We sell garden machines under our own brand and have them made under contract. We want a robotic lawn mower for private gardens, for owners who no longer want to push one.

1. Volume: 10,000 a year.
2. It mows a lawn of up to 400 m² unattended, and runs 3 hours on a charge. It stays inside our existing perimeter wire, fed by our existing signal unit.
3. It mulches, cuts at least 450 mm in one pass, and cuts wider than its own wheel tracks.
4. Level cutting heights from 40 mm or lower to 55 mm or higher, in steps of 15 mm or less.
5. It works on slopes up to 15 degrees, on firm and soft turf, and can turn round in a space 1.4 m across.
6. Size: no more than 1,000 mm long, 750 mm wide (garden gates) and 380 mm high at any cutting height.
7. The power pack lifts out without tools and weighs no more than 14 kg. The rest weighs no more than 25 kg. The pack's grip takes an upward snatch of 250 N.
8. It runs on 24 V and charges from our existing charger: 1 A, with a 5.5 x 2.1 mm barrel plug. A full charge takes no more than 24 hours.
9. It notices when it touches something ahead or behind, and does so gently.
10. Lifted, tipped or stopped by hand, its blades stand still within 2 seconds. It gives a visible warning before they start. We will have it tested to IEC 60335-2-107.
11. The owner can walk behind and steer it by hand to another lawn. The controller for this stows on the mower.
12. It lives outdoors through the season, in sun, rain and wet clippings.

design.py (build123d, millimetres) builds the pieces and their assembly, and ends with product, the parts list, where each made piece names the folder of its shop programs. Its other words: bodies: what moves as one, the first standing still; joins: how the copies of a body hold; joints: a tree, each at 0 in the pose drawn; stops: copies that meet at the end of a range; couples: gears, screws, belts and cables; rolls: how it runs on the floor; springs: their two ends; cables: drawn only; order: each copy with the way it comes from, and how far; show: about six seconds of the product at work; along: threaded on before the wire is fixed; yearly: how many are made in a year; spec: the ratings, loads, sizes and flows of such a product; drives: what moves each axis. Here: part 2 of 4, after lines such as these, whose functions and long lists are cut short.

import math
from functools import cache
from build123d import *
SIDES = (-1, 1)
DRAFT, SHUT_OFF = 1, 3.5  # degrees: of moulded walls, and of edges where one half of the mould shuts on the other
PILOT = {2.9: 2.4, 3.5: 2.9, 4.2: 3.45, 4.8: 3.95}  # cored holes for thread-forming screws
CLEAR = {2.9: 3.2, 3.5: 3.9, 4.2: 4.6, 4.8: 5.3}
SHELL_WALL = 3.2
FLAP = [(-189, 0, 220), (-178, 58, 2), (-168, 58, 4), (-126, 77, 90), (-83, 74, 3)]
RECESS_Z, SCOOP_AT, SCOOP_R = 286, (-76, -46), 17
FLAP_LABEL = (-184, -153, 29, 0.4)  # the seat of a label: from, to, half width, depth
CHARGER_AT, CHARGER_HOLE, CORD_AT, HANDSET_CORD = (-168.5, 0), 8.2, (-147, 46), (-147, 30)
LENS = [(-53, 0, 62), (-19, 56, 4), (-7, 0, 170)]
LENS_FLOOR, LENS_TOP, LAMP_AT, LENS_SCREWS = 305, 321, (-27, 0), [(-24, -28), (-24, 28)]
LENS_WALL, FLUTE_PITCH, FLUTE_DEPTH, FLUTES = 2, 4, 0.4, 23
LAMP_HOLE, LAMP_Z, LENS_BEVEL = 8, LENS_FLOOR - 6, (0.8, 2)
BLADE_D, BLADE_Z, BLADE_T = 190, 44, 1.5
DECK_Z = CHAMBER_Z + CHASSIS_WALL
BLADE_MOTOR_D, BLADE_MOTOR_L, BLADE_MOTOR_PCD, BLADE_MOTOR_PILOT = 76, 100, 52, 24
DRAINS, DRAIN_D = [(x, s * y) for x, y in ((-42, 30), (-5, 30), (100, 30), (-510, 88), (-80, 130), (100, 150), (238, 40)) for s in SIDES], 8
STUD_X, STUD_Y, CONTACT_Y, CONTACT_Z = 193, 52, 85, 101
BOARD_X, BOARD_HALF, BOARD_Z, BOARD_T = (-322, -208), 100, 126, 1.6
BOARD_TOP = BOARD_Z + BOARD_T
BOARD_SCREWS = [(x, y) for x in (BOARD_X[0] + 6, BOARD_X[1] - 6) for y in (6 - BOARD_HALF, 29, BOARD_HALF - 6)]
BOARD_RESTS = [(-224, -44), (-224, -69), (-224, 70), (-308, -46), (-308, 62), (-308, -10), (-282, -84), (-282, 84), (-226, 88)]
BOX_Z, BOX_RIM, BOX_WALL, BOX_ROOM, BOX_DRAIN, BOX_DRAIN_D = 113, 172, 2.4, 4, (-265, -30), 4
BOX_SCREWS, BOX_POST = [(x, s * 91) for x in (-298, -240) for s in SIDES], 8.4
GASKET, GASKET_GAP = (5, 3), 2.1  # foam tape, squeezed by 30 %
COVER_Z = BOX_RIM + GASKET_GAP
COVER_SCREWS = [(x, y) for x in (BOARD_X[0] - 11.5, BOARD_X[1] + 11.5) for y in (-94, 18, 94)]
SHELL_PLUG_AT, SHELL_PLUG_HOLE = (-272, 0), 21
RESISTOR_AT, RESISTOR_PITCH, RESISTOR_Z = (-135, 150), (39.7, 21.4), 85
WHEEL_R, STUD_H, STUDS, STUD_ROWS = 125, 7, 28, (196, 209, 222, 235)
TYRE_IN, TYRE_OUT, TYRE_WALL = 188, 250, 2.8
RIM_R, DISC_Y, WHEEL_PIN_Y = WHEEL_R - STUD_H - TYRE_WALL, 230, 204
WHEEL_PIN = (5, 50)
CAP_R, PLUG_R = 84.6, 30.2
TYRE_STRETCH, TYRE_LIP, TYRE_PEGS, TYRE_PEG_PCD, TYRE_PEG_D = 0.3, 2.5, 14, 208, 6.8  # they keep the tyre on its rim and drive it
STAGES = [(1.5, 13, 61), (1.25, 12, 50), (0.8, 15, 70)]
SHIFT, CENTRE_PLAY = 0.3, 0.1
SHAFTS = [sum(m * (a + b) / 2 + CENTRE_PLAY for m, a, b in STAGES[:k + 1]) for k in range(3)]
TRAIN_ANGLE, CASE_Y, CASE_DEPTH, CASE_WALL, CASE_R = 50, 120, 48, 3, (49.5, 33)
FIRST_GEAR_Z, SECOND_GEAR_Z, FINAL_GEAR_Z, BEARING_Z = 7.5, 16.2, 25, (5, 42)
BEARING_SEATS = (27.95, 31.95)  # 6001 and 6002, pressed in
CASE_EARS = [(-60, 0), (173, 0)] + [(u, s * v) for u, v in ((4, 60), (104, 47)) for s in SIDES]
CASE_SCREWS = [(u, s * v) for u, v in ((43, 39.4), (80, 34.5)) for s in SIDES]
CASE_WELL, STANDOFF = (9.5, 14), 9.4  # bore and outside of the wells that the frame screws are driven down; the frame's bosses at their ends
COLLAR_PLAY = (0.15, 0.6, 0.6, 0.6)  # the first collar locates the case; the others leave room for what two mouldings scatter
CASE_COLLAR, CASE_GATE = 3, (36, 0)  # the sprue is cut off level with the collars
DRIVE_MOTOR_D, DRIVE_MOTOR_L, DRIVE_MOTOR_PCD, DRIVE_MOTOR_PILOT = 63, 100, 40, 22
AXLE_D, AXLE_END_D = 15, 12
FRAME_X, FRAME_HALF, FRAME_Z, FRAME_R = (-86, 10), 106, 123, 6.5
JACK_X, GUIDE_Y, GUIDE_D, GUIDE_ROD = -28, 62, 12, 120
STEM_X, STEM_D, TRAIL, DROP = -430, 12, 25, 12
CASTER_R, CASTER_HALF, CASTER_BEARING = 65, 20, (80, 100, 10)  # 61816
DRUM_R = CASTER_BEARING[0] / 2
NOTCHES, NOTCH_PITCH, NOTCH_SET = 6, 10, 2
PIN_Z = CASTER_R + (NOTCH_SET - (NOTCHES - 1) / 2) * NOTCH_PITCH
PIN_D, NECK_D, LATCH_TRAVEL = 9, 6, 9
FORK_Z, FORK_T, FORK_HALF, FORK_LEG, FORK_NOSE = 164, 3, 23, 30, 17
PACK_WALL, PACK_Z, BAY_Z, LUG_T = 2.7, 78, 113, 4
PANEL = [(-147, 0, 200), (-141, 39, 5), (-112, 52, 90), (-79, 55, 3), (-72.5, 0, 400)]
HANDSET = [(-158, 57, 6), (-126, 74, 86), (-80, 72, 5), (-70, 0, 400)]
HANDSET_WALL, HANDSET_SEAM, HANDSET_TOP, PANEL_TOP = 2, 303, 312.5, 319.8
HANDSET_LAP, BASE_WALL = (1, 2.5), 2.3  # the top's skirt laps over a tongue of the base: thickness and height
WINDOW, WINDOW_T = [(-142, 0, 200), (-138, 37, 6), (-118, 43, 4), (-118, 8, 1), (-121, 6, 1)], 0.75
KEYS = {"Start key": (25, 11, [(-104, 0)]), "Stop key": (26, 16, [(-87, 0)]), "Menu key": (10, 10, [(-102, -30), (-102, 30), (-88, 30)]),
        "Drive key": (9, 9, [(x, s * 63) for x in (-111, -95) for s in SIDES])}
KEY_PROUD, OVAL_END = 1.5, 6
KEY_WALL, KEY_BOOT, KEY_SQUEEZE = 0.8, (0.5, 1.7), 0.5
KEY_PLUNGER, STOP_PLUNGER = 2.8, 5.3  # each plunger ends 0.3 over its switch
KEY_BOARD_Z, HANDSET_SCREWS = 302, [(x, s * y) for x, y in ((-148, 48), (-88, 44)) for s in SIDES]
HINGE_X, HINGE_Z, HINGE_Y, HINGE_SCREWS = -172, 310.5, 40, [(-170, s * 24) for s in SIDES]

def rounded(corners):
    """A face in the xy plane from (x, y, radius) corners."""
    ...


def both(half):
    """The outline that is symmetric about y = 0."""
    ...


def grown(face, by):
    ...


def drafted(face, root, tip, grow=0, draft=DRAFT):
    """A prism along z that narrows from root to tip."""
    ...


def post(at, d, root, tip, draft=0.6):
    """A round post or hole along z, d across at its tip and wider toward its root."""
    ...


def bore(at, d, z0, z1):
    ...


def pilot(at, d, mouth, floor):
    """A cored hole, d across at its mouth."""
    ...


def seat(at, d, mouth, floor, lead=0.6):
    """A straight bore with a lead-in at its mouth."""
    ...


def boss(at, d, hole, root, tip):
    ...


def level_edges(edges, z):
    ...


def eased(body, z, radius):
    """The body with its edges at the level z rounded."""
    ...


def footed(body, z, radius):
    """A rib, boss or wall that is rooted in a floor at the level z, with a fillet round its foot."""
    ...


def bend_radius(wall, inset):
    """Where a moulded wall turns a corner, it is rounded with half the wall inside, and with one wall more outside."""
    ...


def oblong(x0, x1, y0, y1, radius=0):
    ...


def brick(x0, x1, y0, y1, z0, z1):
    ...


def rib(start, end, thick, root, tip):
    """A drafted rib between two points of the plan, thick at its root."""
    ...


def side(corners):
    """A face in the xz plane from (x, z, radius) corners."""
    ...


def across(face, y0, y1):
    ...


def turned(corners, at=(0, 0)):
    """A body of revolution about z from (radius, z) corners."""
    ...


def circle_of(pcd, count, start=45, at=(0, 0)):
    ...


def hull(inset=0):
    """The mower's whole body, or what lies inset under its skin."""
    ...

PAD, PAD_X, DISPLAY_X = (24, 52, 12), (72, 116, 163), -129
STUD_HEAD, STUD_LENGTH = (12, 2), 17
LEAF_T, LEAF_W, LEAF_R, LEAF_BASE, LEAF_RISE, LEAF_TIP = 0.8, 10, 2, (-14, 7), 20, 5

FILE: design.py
LEAF_TAB, LEAF_FREE = (6.3, 9), 4  # DIN 46244 flat tab; degrees by which the free leaf stands higher, 1.7 mm at its crest
LEAF_HOLES = [(0, 4.5), (-9, 3)]  # screw and peg
LEAF_TOP = BAY_Z - STUD_HEAD[1] - CONTACT_Z
LEAF_ARM = (LEAF_TOP - (2 * LEAF_R + LEAF_T) * (1 - math.cos(math.radians(LEAF_RISE))) - LEAF_T) / math.sin(math.radians(LEAF_RISE))


def make_contact_spring():
    """A leaf whose crest presses on the pack's stud."""
    mid = LEAF_R + LEAF_T / 2
    with BuildPart() as leaf:
        steps, at, way = [], Vector(LEAF_BASE[0], 0, LEAF_T / 2), Vector(1, 0, 0)
        for length, turn in ((LEAF_BASE[1] - LEAF_BASE[0], LEAF_RISE), (LEAF_ARM, -2 * LEAF_RISE), (LEAF_TIP, 0)):
            steps.append(Edge.make_line(at, at := at + way * length))
            if turn:
                chord = way.rotate(Axis.Y, -turn / 2) * (2 * mid * math.sin(math.radians(abs(turn)) / 2))
                steps.append(Edge.make_tangent_arc(at, way, at := at + chord))
                way = way.rotate(Axis.Y, -turn)
        with BuildSketch(Plane.YZ.offset(LEAF_BASE[0])):
            with Locations((0, LEAF_T / 2)):
                Rectangle(LEAF_W, LEAF_T)
        sweep(path=Wire(steps))
        add(brick(LEAF_BASE[0] - LEAF_TAB[1], LEAF_BASE[0], -LEAF_TAB[0] / 2, LEAF_TAB[0] / 2, 0, LEAF_T))
        add([bore((x, 0), d, -1, 2) for x, d in LEAF_HOLES], mode=Mode.SUBTRACT)
    return leaf.part


RECEPTACLE_X = (LEAF_BASE[0] - 20, LEAF_BASE[0] - 1)


def make_receptacle():
    """A bought flat receptacle, which springs onto the leaf's tab."""
    with BuildPart() as receptacle:
        add(brick(*RECEPTACLE_X, -3.9, 3.9, -1.2, 2.4))
        add(brick(LEAF_BASE[0] - LEAF_TAB[1] - 0.3, 0, -LEAF_TAB[0] / 2, LEAF_TAB[0] / 2, 0, LEAF_T), mode=Mode.SUBTRACT)
    return receptacle.part


# ---------------------------------------------------------------- controller, flap and lamp
def flap_outline():
    """The flap is a U round the controller's raised panel."""
    inner = [(-83, 56.5, 2), (-112, 53.5, 88), (-142.5, 40, 6), (-148.5, 0, 200)]
    half = FLAP + inner
    return rounded(half + [(x, -y, r) for x, y, r in half[::-1] if y])


def make_flap():
    x0, x1, half, depth = FLAP_LABEL
    with BuildPart() as lugs:
        add(across(side([(HINGE_X - 4.5, 318), (HINGE_X - 4, HINGE_Z - 4, 3.9), (HINGE_X + 4, HINGE_Z - 4, 3.9), (HINGE_X + 4.5, 318)]), -50, 50))
        add(Compound([rib((HINGE_X - 6, s * HINGE_Y), (HINGE_X + 6, s * HINGE_Y), 3, 319, HINGE_Z - 5) for s in SIDES]), mode=Mode.INTERSECT)
    with BuildPart() as flap:
        add(drafted(flap_outline(), 300, 330, draft=0))
        add(hull(), mode=Mode.INTERSECT)
        add(hull(SHELL_WALL) - lugs.part, mode=Mode.SUBTRACT)
        add(hull(2.4).cut(lugs.part, brick(HINGE_X + 9, 0, -100, 100, 280, 330)), mode=Mode.SUBTRACT)  # thinner over the hinge
        add(Solid.make_cylinder(1.55, 120, Plane((HINGE_X, -60, HINGE_Z), z_dir=(0, 1, 0))), mode=Mode.SUBTRACT)
        add(drafted(oblong(x0, x1, -half, half, 1), 300, 330, draft=0) - hull().moved(Pos(0, 0, -depth)), mode=Mode.SUBTRACT)
    return flap.part


BRACKET_EAR = (HINGE_Y - 4.8, HINGE_Y - 1.8)


def make_hinge_bracket():
    with BuildPart() as bracket:
        add(drafted(oblong(HINGE_X - 6, HINGE_X + 13, -BRACKET_EAR[1], BRACKET_EAR[1]), RECESS_Z, RECESS_Z + 2.5, draft=0))
        ear = side([(HINGE_X - 3.4, RECESS_Z + 2.5), (HINGE_X + 10, RECESS_Z + 2.5), (HINGE_X + 2.3, HINGE_Z + 3.1, 3), (HINGE_X - 3.1, HINGE_Z + 3.1, 3)])
        add(across(ear, -BRACKET_EAR[1], BRACKET_EAR[1]))
        add(drafted(oblong(HINGE_X - 15, HINGE_X + 20, -BRACKET_EAR[0], BRACKET_EAR[0]), HINGE_Z + 4, RECESS_Z + 2.5), mode=Mode.SUBTRACT)
        add([post(at, 7, RECESS_Z + 1, RECESS_Z + 12) for at in HINGE_SCREWS])
        add([pilot(at, PILOT[3.5], RECESS_Z, RECESS_Z + 13) for at in HINGE_SCREWS] + [bore(CHARGER_AT, 10.6, RECESS_Z - 1, RECESS_Z + 4)], mode=Mode.SUBTRACT)
        add(Solid.make_cylinder(1.47, 120, Plane((HINGE_X, -60, HINGE_Z), z_dir=(0, 1, 0))), mode=Mode.SUBTRACT)
    return bracket.part


def oval(width, depth, end):
    """Four arcs; the two at the ends of its width have the radius end."""
    a, b = width / 2, depth / 2
    flank = (a * a + b * b - 2 * a * end) / (2 * (b - end))
    x, y, _ = Vector(0, a - end) + Vector(flank - b, a - end).normalized() * end
    spots = [(b, 0), (x, y), (0, a), (-x, y), (-b, 0), (-x, -y), (0, -a), (x, -y)]
    return Face(Wire([Edge.make_three_point_arc(spots[k - 1], spots[k], spots[k + 1]) for k in range(0, 8, 2)]))


def key_face(name, grow=0):
    """A key's outline: its width lies across the mower."""
    width, depth = (size + 2 * grow for size in KEYS[name][:2])
    if name == "Stop key":
        return oval(width, depth, OVAL_END + grow)
    return Face(Wire.make_circle(width / 2)) if width == depth else oblong(-depth / 2, depth / 2, -width / 2, width / 2, depth / 2 - 0.3)


def key_top(name):
    return (HANDSET_TOP if name == "Drive key" else PANEL_TOP) + KEY_PROUD


def handset_top(inset=0):
    """The controller's top with its raised panel, or what lies inset within it."""
    with BuildPart() as body:
        add(drafted(both(HANDSET), HANDSET_SEAM - inset, HANDSET_TOP - inset, -inset))
        add(drafted(both(PANEL), HANDSET_TOP - 4, PANEL_TOP - inset, -inset, 2))
        if inset == HANDSET_WALL:
            fillet([face.outer_wire().edges() for face in body.faces().filter_by(Plane.XY).sort_by(Axis.Z)[1:]], HANDSET_WALL / 2)
    return body.part


def make_controller_top():
    board = KEY_BOARD_Z + BOARD_T
    with BuildPart() as top:
        add(handset_top())
        chamfer(top.faces().sort_by(Axis.Z)[-1].edges(), 0.8)
        fillet(top.faces().filter_by(Plane.XY).sort_by(Axis.Z)[1].inner_wires()[0].edges(), 0.8)
        add([handset_top(HANDSET_WALL), drafted(both(HANDSET), HANDSET_SEAM, HANDSET_SEAM + HANDSET_LAP[1], -HANDSET_LAP[0])], mode=Mode.SUBTRACT)
        add([post(at, 5.8, (PANEL_TOP if at[0] > -100 else HANDSET_TOP) - 1, board) for at in HANDSET_SCREWS])
        add([pilot(at, PILOT[2.9], board, (PANEL_TOP if at[0] > -100 else HANDSET_TOP) - 1.8) for at in HANDSET_SCREWS], mode=Mode.SUBTRACT)
        add([drafted(both(WINDOW), PANEL_TOP + 1, PANEL_TOP - WINDOW_T, 0.15, 0), drafted(both(WINDOW), PANEL_TOP, PANEL_TOP - 3, -2, 0)], mode=Mode.SUBTRACT)
        add([drafted(key_face(name, 0.1), key_top(name), key_top(name) - 4.5, draft=0).moved(Pos(*at)) for name, (_, _, spots) in KEYS.items() for at in spots], mode=Mode.SUBTRACT)
    return top.part


def make_controller_base():
    floor = RECESS_Z + HANDSET_WALL
    with BuildPart() as base:
        add([eased(drafted(both(HANDSET), HANDSET_SEAM, RECESS_Z), RECESS_Z, HANDSET_WALL), drafted(both(HANDSET), HANDSET_SEAM, HANDSET_SEAM + HANDSET_LAP[1] - 0.2, -HANDSET_LAP[0] - 0.1)])
        add(eased(drafted(both(HANDSET), HANDSET_SEAM + HANDSET_LAP[1], floor, -BASE_WALL), floor, HANDSET_WALL / 2), mode=Mode.SUBTRACT)
        add([footed(post(at, 10, RECESS_Z + 1, KEY_BOARD_Z), floor, HANDSET_WALL / 2) for at in HANDSET_SCREWS] + [post((-96, y), 3, RECESS_Z + 1, KEY_BOARD_Z) for y in (-62, -16, 16, 62)] + [post(HANDSET_CORD, 20, RECESS_Z + 1, RECESS_Z + SHELL_WALL)])
        add([post(at, 6.6, RECESS_Z - 1, KEY_BOARD_Z - HANDSET_WALL) for at in HANDSET_SCREWS], mode=Mode.SUBTRACT)
        add([bore(at, CLEAR[2.9], RECESS_Z, KEY_BOARD_Z + 1) for at in HANDSET_SCREWS] + [bore(at, d, RECESS_Z - 1, RECESS_Z + 4) for at, d in ((HANDSET_CORD, 11), ((DISPLAY_X, 0), 3))], mode=Mode.SUBTRACT)
    return base.part


def make_window():
    with BuildPart() as window:
        extrude(both(WINDOW), WINDOW_T)
    return window.part


def key_levels(name):
    """A key's shoulder and top, over the board."""
    top = key_top(name) - KEY_BOARD_Z - BOARD_T
    return top - KEY_PROUD - HANDSET_WALL + KEY_SQUEEZE, top


def key_hollow(name, grow=0):
    shoulder, top = key_levels(name)
    return drafted(key_face(name, KEY_BOOT[0] + grow), -1, shoulder - 1.5 + grow, draft=0) + drafted(key_face(name, grow - KEY_WALL), shoulder - 2, top - KEY_WALL + grow, draft=2)


def key(name):
    """A silicone boot that is squeezed between the board and the controller's top, and seals its hole. Only its roof gives way, with the plunger under it."""
    shoulder, top = key_levels(name)
    with BuildPart() as cap:
        add(drafted(key_face(name), shoulder, top, draft=2))
        fillet(cap.faces().sort_by(Axis.Z)[-1].edges(), 0.8)
        add(drafted(key_face(name, KEY_BOOT[1]), 0, shoulder, draft=0))
        if name == "Stop key":  # its boot lies in a rounded corner of the top
            chamfer(cap.faces().filter_by(Plane.XY).sort_by(Axis.Z)[1].outer_wire().edges(), 0.8)
        add(key_hollow(name), mode=Mode.SUBTRACT)
        add(post((0, 0), min(0.45 * KEYS[name][1], 5.5), top - KEY_WALL / 2, STOP_PLUNGER if name == "Stop key" else KEY_PLUNGER))
    return cap.part


def make_start_key():
    return key("Start key")


def make_stop_key():
    return key("Stop key")


def make_menu_key():
    return key("Menu key")


def make_drive_key():
    return key("Drive key")


def key_board_outline():
    return grown(both(HANDSET), -HANDSET_WALL - 1)


def make_key_board():
    with BuildPart() as board:
        extrude(key_board_outline(), BOARD_T)
        add([bore(at, 3.2, -1, 3) for at in HANDSET_SCREWS], mode=Mode.SUBTRACT)
    return board.part


def make_display():
    """A bought liquid-crystal module, two lines of sixteen characters."""
    with BuildPart() as display:
        add([brick(-10, 10, -34, 34, 8.5, 14), brick(-10, -7.5, -20, 20, 0, 8.5), brick(7.5, 10, -20, 20, 0, 8.5)])
    return display.part


def lens_body(inset=0):
    dome = Solid.make_sphere(420 - inset, Plane((LAMP_AT[0], 0, LENS_TOP - 420), z_dir=(1, 0, 0)))
    body = drafted(both(LENS), LENS_FLOOR - inset, 326, -inset) & dome
    return body.fillet(LENS_WALL / 2, body.faces().filter_by(GeomType.SPHERE).edges()) if inset == LENS_WALL else body


def make_lens():
    """Flutes under its roof spread the light. The bevel round its foot leads it into its seat, and keeps the gate's vestige clear of the shell."""
    stripes = [brick(-60, 0, y - FLUTE_PITCH / 4, y + FLUTE_PITCH / 4, LENS_FLOOR, 330) for y in ((k - (FLUTES - 1) / 2) * FLUTE_PITCH for k in range(FLUTES))]
    with BuildPart() as flutes:
        add(lens_body(LENS_WALL - FLUTE_DEPTH) & drafted(both(LENS), LENS_FLOOR, 326, -LENS_WALL - 1.5))
        add(Compound(stripes), mode=Mode.INTERSECT)
    with BuildPart() as lens:
        add(lens_body())
        chamfer(level_edges(lens.edges(), LENS_FLOOR), *LENS_BEVEL, reference=lens.faces().sort_by(Axis.Z)[0])
        add([lens_body(LENS_WALL), flutes.part], mode=Mode.SUBTRACT)
        add([post(at, 5.6, LENS_TOP - 2, LENS_FLOOR) for at in LENS_SCREWS])
        add([pilot(at, PILOT[2.9], LENS_FLOOR, LENS_TOP - 3) for at in LENS_SCREWS], mode=Mode.SUBTRACT)
    return lens.part


# ---------------------------------------------------------------- main board and its cover
SOCKET_SIZES = {"Power socket": (8.2, 15.6, 28), "Brake socket": (8.2, 15.6, 28), "Motor socket": (15, 12.2, 22), "Small socket": (5.8, 7.4, 9.8), "Bumper socket": (5.8, 9.9, 9.8),
                "Signal socket": (5.8, 12.4, 9.8), "Cord socket": (5.8, 32.4, 9.8), "Lift socket": (4.5, 5.9, 8)}  # depth, width and height with the plug in; each job has a kind of its own
FRONT_ROW, REAR_ROW, END_ROW = BOARD_X[0] + 6, BOARD_X[1] - 8, BOARD_HALF - 7
SOCKETS = {  # kind, and place on the board
    "pack": ("Power socket", REAR_ROW, -30), "brake": ("Brake socket", -238, END_ROW), "left drive": ("Motor socket", REAR_ROW, -81), "right drive": ("Motor socket", REAR_ROW, -57),
    "middle blade": ("Motor socket", REAR_ROW, 46), "left blade": ("Motor socket", REAR_ROW, 62), "right blade": ("Motor socket", REAR_ROW, 80),
    "shell": ("Cord socket", FRONT_ROW, 0), "lift": ("Lift socket", FRONT_ROW, -30), "front bumper": ("Bumper socket", FRONT_ROW, -44), "rear bumper": ("Bumper socket", -288, -END_ROW)}
for hand, s in zip(("left", "right"), SIDES):
    SOCKETS |= {f"{hand} pulses": ("Signal socket", -274, s * END_ROW), f"{hand} front coil": ("Small socket", FRONT_ROW, s * 72), f"{hand} rear coil": ("Small socket", -301, s * END_ROW)}
# The leads of each kind of plug: their diameter, and their places along it, minus before plus. A pair of thin cores counts as one lead.
LEADS = {"Power socket": (4, (-3.6, 3.6)), "Brake socket": (2.8, (-3.6, 3.6)), "Motor socket": (2.8, (2.54, -2.54)), "Small socket": (3.5, (0,)), "Bumper socket": (3.5, (0,)),
         "Signal socket": (3.5, (0,)), "Cord socket": (1.5, ()), "Lift socket": (3.5, (0,))}


def lead_starts(name):
    """Where a socket's leads leave its plug, and the way to the nearest wall of the box."""
    kind, x, y = SOCKETS[name]
    way = Vector(0, y / END_ROW) if abs(y) == END_ROW else Vector(1 if x == REAR_ROW else -1, 0)
    return [Vector(x, y, BOARD_TOP + SOCKET_SIZES[kind][2]) + Vector(abs(way.Y), abs(way.X)) * shift for shift in LEADS[kind][1]], way


def board_outline():
    return oblong(*BOARD_X, -BOARD_HALF, BOARD_HALF, 3)


def make_main_board():
    with BuildPart() as board:
        extrude(board_outline(), BOARD_T)
        add([bore(at, CLEAR[3.5], -1, 3) for at in BOARD_SCREWS], mode=Mode.SUBTRACT)
        add([bore(tuple(at), 4.5, -1, 3) for name in ("pack", "brake") for at in lead_starts(name)[0]], mode=Mode.SUBTRACT)  # XT60 pins
    return board.part


def socket(kind):
    """A bought, keyed header with its plug pushed home."""
    depth, width, height = SOCKET_SIZES[kind]
    with BuildPart() as body:
        add([brick(-depth / 2, depth / 2, -width / 2, width / 2, 0, height * 0.7), brick(0.8 - depth / 2, depth / 2 - 0.8, 0.8 - width / 2, width / 2 - 0.8, 0, height)])
        add(brick(depth / 2 - 1, depth / 2, -1.5, 1.5, 0, height))
    return body.part


def box_body(inset=0):
    return eased(drafted(board_outline(), BOX_RIM + inset, BOX_Z + inset, BOX_ROOM + BOX_WALL - inset), BOX_Z + inset, bend_radius(BOX_WALL, inset))


def box_notches():
    """A seat in the rim for each lead; the gasket closes it from above."""
    notches = []
    for name, (kind, _, _) in SOCKETS.items():
        (starts, way), d = lead_starts(name), LEADS[kind][0]
        half, floor = d / 2 + 0.15, BOX_RIM - d - 0.3
        notch = across(side([(-half, floor, half - 0.1), (half, floor, half - 0.1), (half + 0.25, BOX_RIM + 1), (-half - 0.25, BOX_RIM + 1)]), 4, 20)
        notches += [notch.moved(Pos(at.X, at.Y) * Rot(0, 0, math.degrees(math.atan2(-way.X, way.Y)))) for at in starts]
    return notches


def cover_pilots():
    return [pilot(at, PILOT[3.5], BOX_RIM, BOX_RIM - 11) for at in COVER_SCREWS]


def make_board_box():
    """A tub that is closed below, but for a weep hole. Four collars under it sit on posts of the chassis."""
    floor, middle = BOX_Z + BOX_WALL, sum(BOARD_X) / 2
    with BuildPart() as box:
        add(box_body())
        add([post(at, 7, BOX_RIM, BOX_RIM - 13) for at in COVER_SCREWS] + [rib((x, y), (x + math.copysign(7, middle - x), y), 2.4, BOX_RIM, BOX_RIM - 12) for x, y in COVER_SCREWS])
        add([post(at, BOX_POST + 4, BOX_Z + 1, BOX_Z - 2) for at in BOX_SCREWS])
        add([box_body(BOX_WALL), *box_notches(), *cover_pilots()], mode=Mode.SUBTRACT)
        add([boss(at, 7, PILOT[3.5], floor - 0.5, BOARD_Z) for at in BOARD_SCREWS] + [post(at, 2.6, floor - 1, BOARD_Z) for at in BOARD_RESTS])
        fillet([edge for edge in level_edges(box.edges(Select.NEW), floor) if edge.radius > 3], BOX_WALL / 2)
        add([seat(at, BOX_POST + 0.5, BOX_Z - 2, BOX_Z, 0.5) for at in BOX_SCREWS], mode=Mode.SUBTRACT)
        add([bore(at, CLEAR[4.2], BOX_Z - 1, floor + 1) for at in BOX_SCREWS] + [bore(BOX_DRAIN, BOX_DRAIN_D, BOX_Z - 1, floor + 1)], mode=Mode.SUBTRACT)
    return box.part


def make_board_cover():
    """A plate on six feet, which set the gasket's squeeze. A lip at each corner finds the box."""
    top, lip, middle = COVER_Z + BOX_WALL, BOX_ROOM + BOX_WALL + 1.5, sum(BOARD_X) / 2
    with BuildPart() as lips:
        add(drafted(board_outline(), top, BOX_RIM - 4, lip + 2.2))
        add(drafted(board_outline(), BOX_RIM - 5, COVER_Z, lip), mode=Mode.SUBTRACT)
        add([brick(-400, 0, 2 - BOARD_HALF, BOARD_HALF - 2, 0, COVER_Z), brick(BOARD_X[0] + 10, BOARD_X[1] - 10, -200, 200, 0, COVER_Z)], mode=Mode.SUBTRACT)
    with BuildPart() as cover:
        add([lips.part] + [post(at, 7, top, BOX_RIM) for at in COVER_SCREWS])
        add([rib((middle + dx, 6 - BOARD_HALF), (middle + dx, BOARD_HALF - 6), 1.8, COVER_Z + 1, COVER_Z - 5) for dx in (-30, 14)])
        add([bore(at, CLEAR[3.5], BOX_RIM - 1, top + 1) for at in COVER_SCREWS] + [bore(SHELL_PLUG_AT, SHELL_PLUG_HOLE, COVER_Z - 1, top + 1)], mode=Mode.SUBTRACT)
    return cover.part


def make_box_gasket():
    """Bought foam tape, stuck round the underside of the cover, over the rim of the box."""
    (width, thick), middle = GASKET, BOX_ROOM + BOX_WALL / 2
    with BuildPart() as gasket:
        extrude(grown(board_outline(), middle + width / 2), -thick)
        extrude(grown(board_outline(), middle - width / 2), -thick, mode=Mode.SUBTRACT)
    return gasket.part


PLUG_SEAT, PLUG_TOP, PLUG_BACK = 10, 38, -16

def make_shell_socket():
    """A bought, sealed panel socket that snaps into the cover; its tail is plugged into the board."""
    r = SHELL_PLUG_HOLE / 2 - 0.05
    return turned([(0, PLUG_BACK), (r - 1.5, PLUG_BACK), (r - 0.3, -BOX_WALL - 2.5), (r + 0.6, -BOX_WALL), (r, -BOX_WALL), (r, 0), (r + 3, 0), (r + 3, 2), (r - 1, 2), (r - 1, PLUG_SEAT), (0, PLUG_SEAT)])


def make_shell_plug():
    """Its plug, with a push-pull latch; all leads of the shell end in it."""
    r = SHELL_PLUG_HOLE / 2 - 1.05
    return turned([(0, PLUG_SEAT), (r, PLUG_SEAT), (r, 2), (r + 3, 2), (r + 3, 20, 1), (r, 22), (r - 1, PLUG_TOP), (0, PLUG_TOP)])


def make_brake_resistor():
    """A bought wirewound resistor in a finned aluminium case, with a solder tag at each end."""
    with BuildPart() as resistor:
        add([brick(-24.5, 24.5, -14, 14, 0, 2.6), brick(-24.5, 24.5, -7.5, 7.5, 0, 15), brick(-36, 36, -1, 1, 6.5, 8.5)])
        add([bore((s * RESISTOR_PITCH[0] / 2, s * RESISTOR_PITCH[1] / 2), CLEAR[2.9], -1, 4) for s in SIDES], mode=Mode.SUBTRACT)
    return resistor.part


# ---------------------------------------------------------------- wheels; z is the distance from the mower's middle plane
def rim_radius(y):
    return RIM_R + (DISC_Y + 10 - y) * 0.01


def stud_angles(row):
    return [(k + (0.25 if row % 2 else 0.75)) * 360 / STUDS for k in range(STUDS)]


def make_tyre():
    base, stretch, lip = WHEEL_R - STUD_H, TYRE_STRETCH, rim_radius(TYRE_IN) - TYRE_LIP
    with BuildPart() as tyre:
        add(turned([(rim_radius(TYRE_IN) - stretch, TYRE_IN + 1.9), (lip, TYRE_IN + 1.9), (lip, TYRE_IN), (base, TYRE_IN, 2), (base, TYRE_OUT - 3, 9), (CAP_R + 12, TYRE_OUT, 30), (CAP_R + 4, TYRE_OUT - 1, 1.5),
                    (CAP_R + 4, TYRE_OUT - 1 - TYRE_WALL), (CAP_R + 12, TYRE_OUT - TYRE_WALL, 27), (RIM_R - stretch, TYRE_OUT - 2.6 - TYRE_WALL, 4)]))
        add([Solid.make_cone(4.8, 2.8, STUD_H + 1, Plane((base - 1, 0, y), z_dir=(1, 0, 0))).moved(Rot(0, 0, a)) for row, y in enumerate(STUD_ROWS) for a in stud_angles(row)])
        add([post(at, TYRE_PEG_D, TYRE_OUT - 2.6, DISC_Y + 5) for at in circle_of(TYRE_PEG_PCD, TYRE_PEGS, 0)])
    return tyre.part


def make_wheel():
    inner, ring, slot = TYRE_IN + 2, CAP_R + 0.7, WHEEL_PIN[1] / 2 + 1
    with BuildPart() as wheel:
        add(turned([(AXLE_END_D / 2 + 0.1, DISC_Y), (AXLE_D / 2 + 0.05, DISC_Y), (AXLE_D / 2 + 0.05, WHEEL_PIN_Y - 5), (AXLE_D / 2 + 0.6, WHEEL_PIN_Y - 6), (10.6, WHEEL_PIN_Y - 6), (11, DISC_Y),
                    (RIM_R - 3.6, DISC_Y), (rim_radius(inner) - 3.4, inner), (rim_radius(inner), inner), (RIM_R, DISC_Y + 10), (RIM_R - 2.8, DISC_Y + 10), (RIM_R - 3, DISC_Y + 3.5),
                    (ring + 3.3, DISC_Y + 3.5), (ring + 3.1, TYRE_OUT - 2), (ring, TYRE_OUT - 2), (ring - 0.6, TYRE_OUT - 4.5), (ring - 0.6, TYRE_OUT - 5.4), (ring, TYRE_OUT - 5.4), (ring - 0.15, DISC_Y + 3.5), (AXLE_END_D / 2 + 0.1, DISC_Y + 3.5)]))
        add([rib(a, b, 2.8, DISC_Y + 1, WHEEL_PIN_Y + 2) for a, b in zip(circle_of(18, 4, 0)[::2] + circle_of(18, 4, 45), circle_of(2 * RIM_R - 4, 4, 0)[::2] + circle_of(2 * RIM_R - 4, 4, 45))])
        add([boss(at, TYRE_PEG_D + 4.8, TYRE_PEG_D + 0.3, DISC_Y + 3.5, DISC_Y + 13) for at in circle_of(TYRE_PEG_PCD, TYRE_PEGS, 0)])
        # the dog that takes the axle's cross pin, with a buttress at each end
        add(drafted(oblong(-6.1, 6.1, -slot - 3.4, slot + 3.4, 3), DISC_Y + 1, WHEEL_PIN_Y - 6, draft=0.6))
        add([rib((-21, s * 20), (21, s * 20), 2.8, DISC_Y + 1, WHEEL_PIN_Y - 4) for s in SIDES])
        add([drafted(oblong(-2.65, 2.65, -slot, slot), WHEEL_PIN_Y - 7, DISC_Y, draft=0.5), bore((0, 0), AXLE_D + 0.2, WHEEL_PIN_Y - 7, DISC_Y), bore((0, 0), AXLE_END_D + 0.3, DISC_Y - 1, DISC_Y + 5)], mode=Mode.SUBTRACT)
    return wheel.part


CAP_EDGE, CAP_TOP, CAP_CATCH, CAP_GROOVE = TYRE_OUT - 1.5, TYRE_OUT + 1.5, TYRE_OUT - 5.5, CAP_R - 3.5
CAP_FLAT = CAP_R - 0.5  # a flat under the bead's edge sinks the gate's vestige clear of the wheel


def make_hub_cap():
    shelf = CAP_TOP - 2
    with BuildPart() as cap:
        add(turned([(PLUG_R - 2.4, shelf), (PLUG_R + 0.7, shelf), (PLUG_R + 0.7, CAP_TOP), (58, CAP_TOP - 0.4, 200), (CAP_R - 0.1, CAP_EDGE + 0.6, 2.2), (CAP_R, CAP_CATCH), (CAP_R + 0.55, CAP_CATCH), (CAP_R + 0.55, CAP_CATCH - 0.6),
                    (CAP_R - 0.1, TYRE_OUT - 8), (CAP_R - 0.2, DISC_Y + 3.5), (CAP_R - 2, DISC_Y + 3.5), (CAP_R - 2.2, CAP_EDGE - 1.4, 1), (58, CAP_TOP - 2.6, 200), (PLUG_R + 2.8, CAP_TOP - 2.3, 1), (PLUG_R + 2.6, shelf - 2), (PLUG_R - 2.4, shelf - 2)]))
        add(turned([(CAP_GROOVE - 0.5, CAP_EDGE + 0.3), (CAP_GROOVE + 0.5, CAP_EDGE + 0.3), (CAP_GROOVE + 1.2, CAP_TOP), (CAP_GROOVE - 1.2, CAP_TOP)]), mode=Mode.SUBTRACT)
        add(drafted(oblong(CAP_FLAT - 0.15, CAP_R + 5, -20, 20), DISC_Y, CAP_CATCH, draft=0.6), mode=Mode.SUBTRACT)
    return cap.part


def make_hub_plug():
    shelf, skirt = CAP_TOP - 2, PLUG_R - 2.5
    with BuildPart() as plug:
        add(turned([(0, CAP_TOP + 0.3), (PLUG_R, CAP_TOP, 0.6), (PLUG_R, shelf), (skirt, shelf), (skirt, shelf - 2.05), (skirt + 0.5, shelf - 2.05), (skirt + 0.5, shelf - 2.6), (skirt - 0.4, shelf - 6), (skirt - 1.5, shelf - 6), (skirt - 1.7, shelf, 0.8), (0, shelf + 0.3)]))
    return plug.part


# ---------------------------------------------------------------- gear cases (x from the axle to the motor, z outward from the motor's face)
def teeth(module, count, shift, phase=0):
    """The outline of an involute spur gear, 20 degrees, with a tooth at phase."""
    pitch, angle = module * count / 2, math.radians(20)
    base, tip, root = pitch * math.cos(angle), pitch + module * (1 + shift), pitch - module * (1.25 - shift)
    involute = lambda a: math.tan(a) - a
    half = lambda r: (math.pi / 2 + 2 * shift * math.tan(angle) - 0.08) / count + involute(angle) - involute(math.acos(min(base / r, 1)))
    spot = lambda r, a: Vector(r * math.cos(a), r * math.sin(a))
    edges, step, knee = [], 2 * math.pi / count, max(base, root + 0.25 * module)
    for at in (math.radians(phase) + k * step for k in range(count)):
        flanks = [[spot(r, at + s * half(r)) for r in (knee, (knee + tip) / 2, tip)] for s in SIDES]
        feet = [spot(root, at + a) for a in (-half(knee) - 0.1 * module / root, half(knee) + 0.1 * module / root, step - half(knee) - 0.1 * module / root)]
        edges += [Edge.make_line(feet[0], flanks[0][0]), Edge.make_three_point_arc(*flanks[0]), Edge.make_line(flanks[0][2], flanks[1][2]),
                  Edge.make_three_point_arc(*flanks[1][::-1]), Edge.make_line(flanks[1][0], feet[1]), Edge.make_line(feet[1], feet[2])]
    return Face(Wire(edges))


def pinion_teeth(stage):
    module, count, _ = STAGES[stage]
    return teeth(module, count, SHIFT, 0 if count % 2 else 180 / count)


def wheel_teeth(stage):
    module, _, count = STAGES[stage]
    return teeth(module, count, -SHIFT)


GEAR_PINS, GEAR_W = (6, 6), 8
BUSH, BUSH_SEAT, BUSH_LENGTHS = (6.04, 8.03), 8, (16, 12)  # sintered bushes, pressed into 8 H7 on a mandrel that sizes their bore
FINAL_BORE, PINION_BORE, END_PLAY = AXLE_D + 0.15, (6.1, 5.6), 0.3
FINAL_GEAR_W, FINAL_WEB, FINAL_RIM, FINAL_HUB, CROSS_PIN = 11, 7, 74, 20, (5, 36)
PIN_SLOT = (CROSS_PIN[0] + 0.3, CROSS_PIN[1] + 1.4, CROSS_PIN[0])  # width, length, depth
CLUSTER_LENGTHS = (FINAL_GEAR_Z + FINAL_GEAR_W + 0.2 - SECOND_GEAR_Z, SECOND_GEAR_Z + GEAR_W - 0.4 - FIRST_GEAR_Z)


def pin_slot():
    width, length, _ = PIN_SLOT
    return oblong(-width / 2, width / 2, -length / 2, length / 2, 1)


def make_final_gear():
    """The axle's cross pin lies wholly in a slot with parallel walls, so the torque doesn't push the gear off it."""
    with BuildPart() as gear:
        extrude(wheel_teeth(0), FINAL_GEAR_W)
        add(bore((0, 0), FINAL_RIM, FINAL_WEB, 20), mode=Mode.SUBTRACT)
        add(bore((0, 0), FINAL_HUB, 1, BEARING_Z[1] - FINAL_GEAR_Z - END_PLAY))
        add([bore((0, 0), FINAL_BORE, -1, 30), drafted(pin_slot(), -1, PIN_SLOT[2], draft=0)], mode=Mode.SUBTRACT)
    return gear.part


def cluster(stage):
    """The pinion of a stage in one with the wheel of the stage before it. Its bush goes in at the pinion's end, against a shoulder."""
    length = CLUSTER_LENGTHS[stage]
    with BuildPart() as gear:
        extrude(wheel_teeth(stage + 1), GEAR_W)
        extrude(pinion_teeth(stage), length)
        add([seat((0, 0), BUSH_SEAT, length, length - BUSH_LENGTHS[stage], 0.4), bore((0, 0), GEAR_PINS[stage] + 0.6, -1, length)], mode=Mode.SUBTRACT)
    return gear.part


def make_second_gear():
    return cluster(0)


def make_first_gear():
    return cluster(1)


def flatted(d, flat):
    """A shaft's section with one flat, flat across."""
    return Face(Wire.make_circle(d / 2)) - Face.make_rect(d, 2 * d, Plane((flat, 0, 0)))


def make_motor_pinion():
    with BuildPart() as pinion:
        extrude(pinion_teeth(2), 9.5)
        extrude(flatted(*PINION_BORE), 9.5, mode=Mode.SUBTRACT)
        chamfer(pinion.faces().sort_by(Axis.Z)[0].inner_wires()[0].edges(), 0.4)
    return pinion.part


def case_outline():
    """The room for the gears: two circles and their tangents."""
    (big, small), far = CASE_R, SHAFTS[2]
    lean = Vector((big - small) / far, math.sqrt(1 - ((big - small) / far) ** 2))
    a, b = lean * big, Vector(far, 0) + lean * small
    flip = lambda p: Vector(p.X, -p.Y)
    return Face(Wire([Edge.make_three_point_arc(a, (-big, 0), flip(a)), Edge.make_line(flip(a), flip(b)), Edge.make_three_point_arc(flip(b), (far + small, 0), b), Edge.make_line(b, a)]))


def case_flange(z0, z1):
    """The joint face with its six ears."""
    ears = [drafted(oblong(-14, 5.5, -5.5, 5.5, 5), z0, z1, draft=0).moved(Pos(u, v) * Rot(0, 0, math.degrees(math.atan2(v, u - (0 if u < 10 else 98))))) for u, v in CASE_EARS]
    return drafted(case_outline(), z0, z1, CASE_WALL + 1.4, 0).fuse(*ears)


def make_gear_case():
    """It is built up and closed as a unit. Four collars on its back fit over the frame's bosses, and four wells lead the screws down to them from outside."""
    motor = (SHAFTS[2], 0)
    with BuildPart() as case:
        add([eased(drafted(case_outline(), CASE_DEPTH, 0, CASE_WALL + 0.6), 0, CASE_WALL), case_flange(CASE_DEPTH - 3, CASE_DEPTH)])
        add([post(at, 8, CASE_DEPTH - 1, CASE_DEPTH - 15) for at in CASE_EARS])
        add(eased(drafted(case_outline(), CASE_DEPTH + 1, CASE_WALL, 0.6), CASE_WALL, CASE_WALL / 2), mode=Mode.SUBTRACT)
        add([post((0, 0), 34, 2, BEARING_Z[0] + 8), post((SHAFTS[0], 0), 12.4, 2, SECOND_GEAR_Z - 0.2), post((SHAFTS[1], 0), 11.6, 2, FIRST_GEAR_Z - 0.2)])
        fillet(level_edges(case.edges(Select.NEW), CASE_WALL), CASE_WALL / 2)
        add([rib(a, b, 2, 2, 10) for a, b in zip(circle_of(32, 4, 0)[1:], circle_of(100, 4, 0)[1:])])
        add([post(at, CASE_WELL[1], 2, CASE_DEPTH, 0.5) for at in CASE_SCREWS] + [post(at, STANDOFF + 4.6, 2.5, -CASE_COLLAR) for at in CASE_SCREWS] + [post(CASE_GATE, 4, 1, -CASE_COLLAR)])
        add([post(at, CASE_WELL[0], CASE_DEPTH + 1, CASE_WALL, 0.5) for at in CASE_SCREWS] + [seat(at, STANDOFF + play, -CASE_COLLAR, 0) for at, play in zip(CASE_SCREWS, COLLAR_PLAY)], mode=Mode.SUBTRACT)
        add([seat((0, 0), BEARING_SEATS[0], BEARING_Z[0] + 8, BEARING_Z[0]), bore((0, 0), 24, CASE_WALL, 10)], mode=Mode.SUBTRACT)
        add([seat((x, 0), d - 0.05, z - 0.2, CASE_WALL, 0.4) for x, d, z in zip(SHAFTS, GEAR_PINS, (SECOND_GEAR_Z, FIRST_GEAR_Z))], mode=Mode.SUBTRACT)
        add([seat(motor, DRIVE_MOTOR_PILOT + 0.1, 0, 4)] + [bore(at, 4.5, -1, 4) for at in circle_of(DRIVE_MOTOR_PCD, 4, at=motor)], mode=Mode.SUBTRACT)
        add([bore(at, CLEAR[4.8], -1, 4) for at in CASE_SCREWS] + [pilot(at, PILOT[4.2] + 0.1, CASE_DEPTH, CASE_DEPTH - 16) for at in CASE_EARS], mode=Mode.SUBTRACT)
    return case.part


SEAL = (24, 5)
SEAL_Z = BEARING_Z[1] + 11


def make_gear_cover():
    top, mouths = CASE_DEPTH + 3, (FINAL_GEAR_Z + FINAL_GEAR_W + 0.5, SECOND_GEAR_Z + GEAR_W)
    with BuildPart() as cover:
        add(case_flange(CASE_DEPTH, top))
        add(drafted(case_outline(), CASE_DEPTH + 1, CASE_DEPTH - 2, 0.4, 0) - drafted(case_outline(), CASE_DEPTH + 2, CASE_DEPTH - 3, -1.2, 0))
        add([bore(at, CASE_WELL[1] + 2, CASE_DEPTH - 3, CASE_DEPTH) for at in CASE_SCREWS] + [bore(at, CASE_WELL[0] + 1, CASE_DEPTH - 1, top + 1) for at in CASE_SCREWS], mode=Mode.SUBTRACT)
        add(turned([(0, BEARING_Z[1]), (19, BEARING_Z[1]), (19.2, top - 1), (19.2, top), (18.5, SEAL_Z + 0.5), (15.2, SEAL_Z + 1), (15, SEAL_Z + SEAL[1]), (0, SEAL_Z + SEAL[1])]))
        add([post((SHAFTS[0], 0), 12.4, CASE_DEPTH + 1, mouths[0]), post((SHAFTS[1], 0), 11.6, CASE_DEPTH + 1, mouths[1])])
        add([rib(a, b, 2, top - 1, top + 3) for a, b in zip(circle_of(35, 6, 30), circle_of(96, 6, 30))])
        add([seat((0, 0), BEARING_SEATS[1], BEARING_Z[1], BEARING_Z[1] + 9, 1), bore((0, 0), 22, top - 5, SEAL_Z + 1), seat((0, 0), SEAL[0], SEAL_Z + SEAL[1], SEAL_Z)], mode=Mode.SUBTRACT)
        add([seat((x, 0), d - 0.05, z, z + depth, 1) for x, d, z, depth in zip(SHAFTS, GEAR_PINS, mouths, (12, 9))], mode=Mode.SUBTRACT)
        add([post((SHAFTS[1], 0), 6.4, top + 1, mouths[1] + 11.5)] + [bore(at, CLEAR[4.2], CASE_DEPTH - 1, top + 1) for at in CASE_EARS], mode=Mode.SUBTRACT)
    return cover.part


AXLE_SHOULDERS = (BEARING_Z[0] + 8, DISC_Y - CASE_Y)
AXLE_GROOVE = (AXLE_SHOULDERS[1] + 6.4, 1.15, 9)  # DIN 6799 9
AXLE_ENDS = (BEARING_Z[0], AXLE_GROOVE[0] + 4)
AXLE_PINS, CROSS_HOLE, CROSS_SINK = (FINAL_GEAR_Z + PIN_SLOT[2] - CROSS_PIN[0] / 2, WHEEL_PIN_Y - CASE_Y), CROSS_PIN[0] - 0.02, 6.6  # the pins are pressed through against an anvil that centres them


def make_axle():
    (z0, z1), (s0, s1), (at, width, root), r, e = AXLE_ENDS, AXLE_SHOULDERS, AXLE_GROOVE, AXLE_D / 2, AXLE_END_D / 2
    with BuildPart() as axle:
        add(turned([(0, z0), (e - 0.5, z0), (e, z0 + 0.5), (e, s0), (r - 0.5, s0), (r, s0 + 0.5), (r, s1 - 0.5), (r - 0.5, s1), (e, s1), (e, at), (root / 2, at), (root / 2, at + width), (e, at + width), (e, z1 - 0.5), (e - 0.5, z1), (0, z1)]))
        add([Solid.make_cylinder(CROSS_HOLE / 2, 20, Plane((0, -10, z), z_dir=(0, 1, 0))) for z in AXLE_PINS], mode=Mode.SUBTRACT)
        add([Solid.make_cone(CROSS_SINK / 2 + 0.5, 1, CROSS_SINK / 2 - 0.5, Plane((0, r + 0.5, z), z_dir=(0, -1, 0))) for z in AXLE_PINS], mode=Mode.SUBTRACT)
    return axle.part


def motor_can(d, length, pilot, pcd, thread, shaft):
    """The fixed part of a bought brushed motor; its face lies at z = 0, and its shaft points to +z."""
    with BuildPart() as can:
        add(turned([(0, -length), (d / 2 - 8, -length, 2), (d / 2 - 8, 12 - length), (d / 2, 12 - length, 2), (d / 2, 0, 1.5), (pilot / 2, 0), (pilot / 2, 2.5), (0, 2.5)]))
        add([bore(at, thread, -10, 1) for at in circle_of(pcd, 4)] + [bore((0, 0), shaft + 0.1, -60, 3)], mode=Mode.SUBTRACT)
    return can.part


def make_drive_motor():
    return motor_can(DRIVE_MOTOR_D, DRIVE_MOTOR_L, DRIVE_MOTOR_PILOT, DRIVE_MOTOR_PCD, 4, 6)


PINION_Z = FIRST_GEAR_Z - 1.2


def make_drive_rotor():
    with BuildPart() as shaft:
        add(bore((0, 0), 6, -59.9, PINION_Z))
        extrude(flatted(6, 5.5).moved(Pos(0, 0, PINION_Z)), 9.5)
        chamfer(shaft.faces().sort_by(Axis.Z)[-1].edges(), 0.4)
    return shaft.part


def train_place(s):
    """Where the gear case of the side s lies."""
    way = math.radians(TRAIN_ANGLE)
    return Location(Plane((0, s * CASE_Y, WHEEL_R), x_dir=(-math.cos(way), 0, math.sin(way)), z_dir=(0, s, 0)))


def frame_screws():
    return [((train_place(1) * Pos(u, v)).position.X, (train_place(1) * Pos(u, v)).position.Z) for u, v in CASE_SCREWS]


FRAME_WALL, FRAME_EDGE = 3.5, [(FRAME_X[0], 172), (-25, 218), (FRAME_X[1], 192)]
FRAME_TOP, GUIDE_BORE, GUIDE_LENGTH = FRAME_EDGE[1][1] + 2, GUIDE_D + 0.3, 40
JACK_NUT_Z, JACK_NUT, NUT_SCREWS = FRAME_Z + 16, (1.5, 9), [(JACK_X, s * 12.5) for s in SIDES]  # the anchor nut's lugs and height
FRAME_DRAINS = [(JACK_X + way * 18, s * y) for way in SIDES for y in (11, 42, 83) for s in SIDES]  # one in each cell between the ribs, for the rain from the lens seat and the lid's gap


def frame_pilots(s):
    return [Plane((x, s * CASE_Y, z), z_dir=(0, -s, 0)) * pilot((0, 0), PILOT[4.8] + 0.1, 0, 19) for x, z in frame_screws()]


def over_frame(lift=0):
    (x0, z0), peak, (x1, z1) = FRAME_EDGE
    return across(side([(-200, z0), (x0, z0), peak, (x1, z1), (200, z1), (200, 300), (-200, 300)]), -250, 250).moved(Pos(0, 0, lift))


def make_drive_frame():
    """A tray between the two gear cases, which slides on two rods. The height screw's nut bears down on top of its middle boss."""
    plan, floor = oblong(*FRAME_X, -FRAME_HALF, FRAME_HALF, FRAME_R), FRAME_Z + FRAME_WALL
    along = lambda at, s, y0, y1: Plane((at[0], s * y0, at[1]), z_dir=(0, s * (y1 - y0), 0))
    with BuildPart() as frame:
        add(eased(drafted(plan, FRAME_TOP, FRAME_Z, draft=0.6), FRAME_Z, bend_radius(FRAME_WALL, 0)))
        add([Solid.make_cone(STANDOFF / 2 + 0.2, STANDOFF / 2, CASE_Y - FRAME_HALF + 2.5, along(at, s, FRAME_HALF - 2.5, CASE_Y)) for at in frame_screws() for s in SIDES])
        add([eased(drafted(plan, FRAME_TOP + 1, floor, -FRAME_WALL, 0.6), floor, bend_radius(FRAME_WALL, FRAME_WALL)), over_frame()], mode=Mode.SUBTRACT)
        add([post((JACK_X, s * GUIDE_Y), GUIDE_D + 6, floor - 1, FRAME_Z + GUIDE_LENGTH) for s in SIDES])
        add([post((JACK_X, 0), 15, floor - 1, JACK_NUT_Z)] + [post(at, 7, floor - 1, JACK_NUT_Z) for at in NUT_SCREWS])
        add([rib((FRAME_X[0] + 2, y), (FRAME_X[1] - 2, y), 2.6, floor - 1, FRAME_Z + top) for y, top in ((-GUIDE_Y, 36), (-22, 36), (0, 14), (22, 36), (GUIDE_Y, 36))])
        add(rib((JACK_X, -FRAME_HALF + 2), (JACK_X, FRAME_HALF - 2), 2.6, floor - 1, JACK_NUT_Z - 1))
        add([seat((JACK_X, s * GUIDE_Y), GUIDE_BORE, FRAME_Z, FRAME_Z + GUIDE_LENGTH + 1) for s in SIDES] + [seat((JACK_X, 0), 8.5, FRAME_Z, FRAME_Z + 2), pilot((JACK_X, 0), 8.8, JACK_NUT_Z, FRAME_Z + 1)], mode=Mode.SUBTRACT)
        add(frame_pilots(-1) + frame_pilots(1) + [pilot(at, PILOT[3.5] + 0.1, JACK_NUT_Z, FRAME_Z + 3) for at in NUT_SCREWS], mode=Mode.SUBTRACT)
        add([bore(at, DRAIN_D, FRAME_Z - 1, floor + 1) for at in FRAME_DRAINS], mode=Mode.SUBTRACT)
    return frame.part


# ---------------------------------------------------------------- blade spindles (z is the height over the lawn)
COUPLING_Z, SLINGER_Z, SLINGER_R, HEX_AF, HEX_R, SHAFT_END_Z = 58, (80, 83), 28, 16, 2, 63
HUB_Z, HUB_R, RIVET_X = BLADE_Z + BLADE_T, 31, 22
TAB_Y, TAB_T, TAB_W, TAB_CATCH, BARB = 17.5, 2.5, 13, SLINGER_Z[1] + 0.1, 0.8
BLADE_W, BLADE_EDGE, WING = 44, 50, (26, 14, 20)


def make_blade_motor():
    return motor_can(BLADE_MOTOR_D, BLADE_MOTOR_L, BLADE_MOTOR_PILOT, BLADE_MOTOR_PCD, 5, 8)


def make_blade_rotor():
    length = DECK_Z - SHAFT_END_Z
    with BuildPart() as shaft:
        add(bore((0, 0), 8, -59.9, length - 21))
        extrude(flatted(8, 7).moved(Pos(0, 0, length - 21)), 21)
        chamfer(shaft.faces().sort_by(Axis.Z)[-1].edges(), 0.4)
        add(bore((0, 0), 4, length - 14, length + 1), mode=Mode.SUBTRACT)
    return shaft.part


def hexagon(across_flats, radius=0):
    return rounded([(x, y, radius) for x, y in circle_of(across_flats / math.cos(math.pi / 6), 6, 0)])


def tab_lean(z):
    return TAB_Y + (z - HUB_Z) * 0.012


def slinger_windows():
    outer = tab_lean(SLINGER_Z[1]) + TAB_T + 0.1
    return [oblong(-TAB_W / 2 - 0.5, TAB_W / 2 + 0.5, s * (outer - 5), s * outer, 0.5) for s in SIDES]


def make_coupling():
    """A hexagon that drives the hub, under a slinger disc with two windows for the hub's tabs."""
    with BuildPart() as coupling:
        add([drafted(hexagon(HEX_AF, HEX_R), COUPLING_Z, SLINGER_Z[0], draft=0), bore((0, 0), 2 * SLINGER_R, *SLINGER_Z)])
        add([drafted(flatted(8.06, 7.06), SHAFT_END_Z, SLINGER_Z[1] + 1, draft=0), bore((0, 0), 4.4, COUPLING_Z - 1, SHAFT_END_Z + 1)], mode=Mode.SUBTRACT)
        chamfer(coupling.faces().sort_by(Axis.Z)[-1].inner_wires()[0].edges(), 0.6)
        add([drafted(window, SLINGER_Z[0] - 1, SLINGER_Z[1] + 1, draft=0) for window in slinger_windows()], mode=Mode.SUBTRACT)
    return coupling.part


def tab_taper(section):
    """A section drawn out across the width of a tab, which narrows upward."""
    half = lambda z: TAB_W / 2 - 0.3 + (TAB_CATCH - z) * math.tan(math.radians(SHUT_OFF))
    return Solid.extrude(Plane.YZ.offset(-20) * section, (40, 0, 0)) & across(side([(-half(0), 0), (half(0), 0), (half(100), 100), (-half(100), 100)]), 0, 40)


def barb_core():
    """The wedge of steel that rises through a window in the hub's plate to form the underside of a barb."""
    out, foot = tab_lean(TAB_CATCH) + TAB_T + BARB + 0.3, HUB_Z - 10
    lean = (TAB_CATCH - foot) * math.tan(math.radians(SHUT_OFF))
    return tab_taper(rounded([(TAB_Y + 1, foot), (out + lean, foot), (out, TAB_CATCH), (TAB_Y + 1, TAB_CATCH)]))


def make_blade_hub():
    plate, catch = HUB_Z + 3.5, TAB_CATCH
    face = tab_lean(catch) + TAB_T
    section = rounded([(TAB_Y, HUB_Z), (TAB_Y + TAB_T, HUB_Z), (face, catch), (face + BARB + 0.1, catch), (face + BARB + 0.1, catch + 1), (face - 1.2, catch + 5), (tab_lean(catch + 5), catch + 5)])
    tab, window = tab_taper(section), barb_core()
    with BuildPart() as hub:
        add([post((0, 0), 2 * HUB_R, HUB_Z, plate), post((0, 0), 23.5, plate - 1, SLINGER_Z[0]), bore((0, 0), 15.9, BLADE_Z, HUB_Z)])
        fillet(level_edges(hub.edges(Select.NEW), plate), 1.8)
        add([rib((s * 10, 0), (s * 17, 0), 2.4, plate - 1, plate + 14) for s in SIDES])
        add([window, window.mirror(Plane.XZ)], mode=Mode.SUBTRACT)
        add([tab, tab.mirror(Plane.XZ)])
        fillet([edge for edge in level_edges(hub.edges(Select.NEW), plate) if edge.length > TAB_T], TAB_T / 2)
        add([eased(drafted(hexagon(HEX_AF + 0.55, HEX_R), SLINGER_Z[0] + 1, plate - 2, draft=0.5), plate - 2, 1.2)] + [bore((s * RIVET_X, 0), 4.1, HUB_Z - 1, plate + 1) for s in SIDES], mode=Mode.SUBTRACT)
    return hub.part


BLADE_TIP = round(math.sqrt((BLADE_D / 2) ** 2 - (BLADE_W / 2) ** 2), 1)
BEVEL, EDGE_LAND, BLADE_HOLE, RIVET_HOLE, RELIEF, WING_R = 25, 0.2, 16, 4.1, (4, 3), 4
WING_FLAT = WING[1] - math.radians(WING[2]) * (WING_R + 0.43 * BLADE_T)


def make_blade():
    """It turns clockwise from above: each leading edge is bevelled, and each trailing corner is bent up as a wing."""
    (length, width, lift), half = WING, BLADE_W / 2
    run, root_x, root_y = (BLADE_T - EDGE_LAND) / math.tan(math.radians(BEVEL)), BLADE_TIP - length, half - width
    with BuildPart() as arm:
        extrude(rounded([(0, half), (root_x - RELIEF[0], half, 1), (root_x - RELIEF[0], root_y - RELIEF[1], 1.5), (root_x, root_y - RELIEF[1], 1.5), (root_x, root_y),
                         (BLADE_TIP, root_y), (BLADE_TIP, -half), (0, -half)]), BLADE_T)
        root = Face.make_rect(length, BLADE_T, Plane((BLADE_TIP - length / 2, root_y, BLADE_T / 2), x_dir=(1, 0, 0), z_dir=(0, 1, 0)))
        hinge = Axis((0, root_y, BLADE_T + WING_R), (1, 0, 0))
        add(Solid.revolve(root, lift, hinge))
        extrude(root.rotate(hinge, lift), WING_FLAT)
        add(Solid.extrude(Plane.YZ.offset(BLADE_TIP - BLADE_EDGE) * rounded([(-half, EDGE_LAND), (-half, BLADE_T), (run - half, BLADE_T)]), (BLADE_EDGE + 1, 0, 0)), mode=Mode.SUBTRACT)
    with BuildPart() as blade:
        add([arm.part, arm.part.rotate(Axis.Z, 180)])
        add([bore((0, 0), BLADE_HOLE, -1, 3)] + [bore((s * RIVET_X, 0), RIVET_HOLE, -1, 3) for s in SIDES], mode=Mode.SUBTRACT)
    return blade.part


# ---------------------------------------------------------------- caster
def make_caster_wheel():
    """Its bearing is pressed in against a shoulder, and a bead snaps over it."""
    r, half, hub, eye, ends = CASTER_R, CASTER_HALF, CASTER_HALF - 0.5, CASTER_BEARING[1] / 2 - 0.04, CASTER_BEARING[2] / 2
    bore_side = [(eye + 0.5, -ends - 2.5), (eye - 2.5, -ends - 2.5), (eye - 2.5, -ends), (eye, -ends), (eye + 0.1, ends + 0.05), (eye - 0.4, ends + 0.05), (eye - 0.4, ends + 0.7), (eye + 0.5, ends + 3)]
    upper = [(eye + 0.7, hub), (eye + 3, hub), (eye + 3.3, 1.5), (r - 4, 1.5), (r - 3.7, half), (r - 1.6, half, 1), (r - 0.15, 11, 50)]
    with BuildPart() as wheel:
        add(turned(bore_side + upper + [(r, 0)] + [(p[0], -p[1], *p[2:]) for p in upper[::-1]]))
    return wheel.part


DRUM_SCREW, DRUM_FLANGE = 28, (CASTER_HALF + 0.3, FORK_HALF - 0.4)
LADDER, RIDGE_W, RIDGE_WALL = (8, 11.5), 19, 2.5  # the faces of a ladder, from the wheel's middle plane; the hollow ridge that carries it


def notch_heights():
    return [(k - (NOTCHES - 1) / 2) * NOTCH_PITCH for k in range(NOTCHES)]


def ladder_ridge(root, top, inset=0):
    """The ridge on a drum's floor, or what lies inset within it."""
    with BuildSketch(mode=Mode.PRIVATE) as plan:
        SlotCenterToCenter((NOTCHES - 1) * NOTCH_PITCH, RIDGE_W - 2 * inset, rotation=90)
    return eased(drafted(plan.face(), root, top), top, bend_radius(RIDGE_WALL, inset))


def make_caster_drum():
    """Half of the drum that clamps the bearing's inner ring. Its flange shields the bearing, and two ribs slide along the fork's leg.

    A ridge on its floor holds the ladder of notches. The ladders of the two halves stand apart on the pin, and keep the wheel upright against a push from the side.
    """
    guide, r, shoulder, shield = FORK_LEG / 2 + 0.25, DRUM_R - 0.02, CASTER_BEARING[2] / 2, CASTER_BEARING[1] / 2 + 3
    with BuildPart() as drum:
        add(turned([(0, 0), (r - 0.5, 0), (r, 0.5), (r, shoulder), (r + 2.3, shoulder), (r + 2.5, DRUM_FLANGE[0], 1.2), (shield, DRUM_FLANGE[0]), (shield, DRUM_FLANGE[1]),
                    (r, DRUM_FLANGE[1]), (r - 0.2, shoulder + 2.4, 1.2), (r - 2.6, shoulder + 2.4), (r - 2.7, 3.5, 1.2), (0, 3.5)]))
        add([footed(rib((s * (guide + 1), -37.6), (s * (guide + 1), 37.6), 2.6, 2.5, FORK_HALF + FORK_T), 3.5, 1.2) - ring(2 * r - 2, 2 * shield, shoulder + 1) for s in SIDES])
        add(footed(post((-DRUM_SCREW, 0), 7.5, 2.5, 14), 3.5, 1.2))
        add(footed(ladder_ridge(2.5, LADDER[1]), 3.5, 1.2))
        add(ladder_ridge(-1, LADDER[0], RIDGE_WALL), mode=Mode.SUBTRACT)
        add([bore((0, y), PIN_D + 0.25, 0, LADDER[1] + 1) for y in notch_heights()] + [brick(-NECK_D / 2 - 0.2, NECK_D / 2 + 0.2, notch_heights()[0], notch_heights()[-1], 0, LADDER[1] + 1)], mode=Mode.SUBTRACT)
        add([bore((DRUM_SCREW, 0), CLEAR[3.5], -1, 5), pilot((-DRUM_SCREW, 0), PILOT[3.5] + 0.1, 0, 15)], mode=Mode.SUBTRACT)
    return drum.part


STEM_SQUARE = (11, 2.5, FORK_T - 0.2)  # across its flats, corner radius, length
FORK_SQUARE, FORK_EYE = STEM_SQUARE[0] + 0.15, PIN_D + 0.2


def square(size):
    """The corners of the square by which the stem is located in the fork, and held while its nut is tightened."""
    return [(a * size / 2, b * size / 2, STEM_SQUARE[1]) for a, b in ((-1, -1), (1, -1), (1, 1), (-1, 1))]


def fork_leg():
    """A leg's outline (x from the stem, height, corner radius), from the crown's front round to its rear."""
    half = FORK_LEG / 2
    return [(-FORK_NOSE, FORK_Z - FORK_T - 6, 6), (TRAIL - half, 126, 6), (TRAIL - half, PIN_Z - 13, 8), (TRAIL + half, PIN_Z - 13, 8)]


def make_caster_fork():
    outside, back = FORK_HALF + FORK_T, TRAIL + FORK_LEG / 2
    channel = [(-outside, 30), (-FORK_HALF, 30), (-FORK_HALF, FORK_Z, FORK_T), (FORK_HALF, FORK_Z, FORK_T), (FORK_HALF, 30), (outside, 30), (outside, FORK_Z + FORK_T, 2 * FORK_T), (-outside, FORK_Z + FORK_T, 2 * FORK_T)]
    with BuildPart() as fork:
        add(across(side([(-FORK_NOSE, FORK_Z + 10)] + fork_leg() + [(back, FORK_Z + 10)]), -40, 40))
        add(Solid.extrude(Plane.YZ.offset(-30) * rounded(channel), (90, 0, 0)), mode=Mode.INTERSECT)
        add([drafted(rounded(square(FORK_SQUARE)), FORK_Z - 1, FORK_Z + 5, draft=0), Solid.make_cylinder(FORK_EYE / 2, 80, Plane((TRAIL, -40, PIN_Z), z_dir=(0, 1, 0)))], mode=Mode.SUBTRACT)
    return fork.part
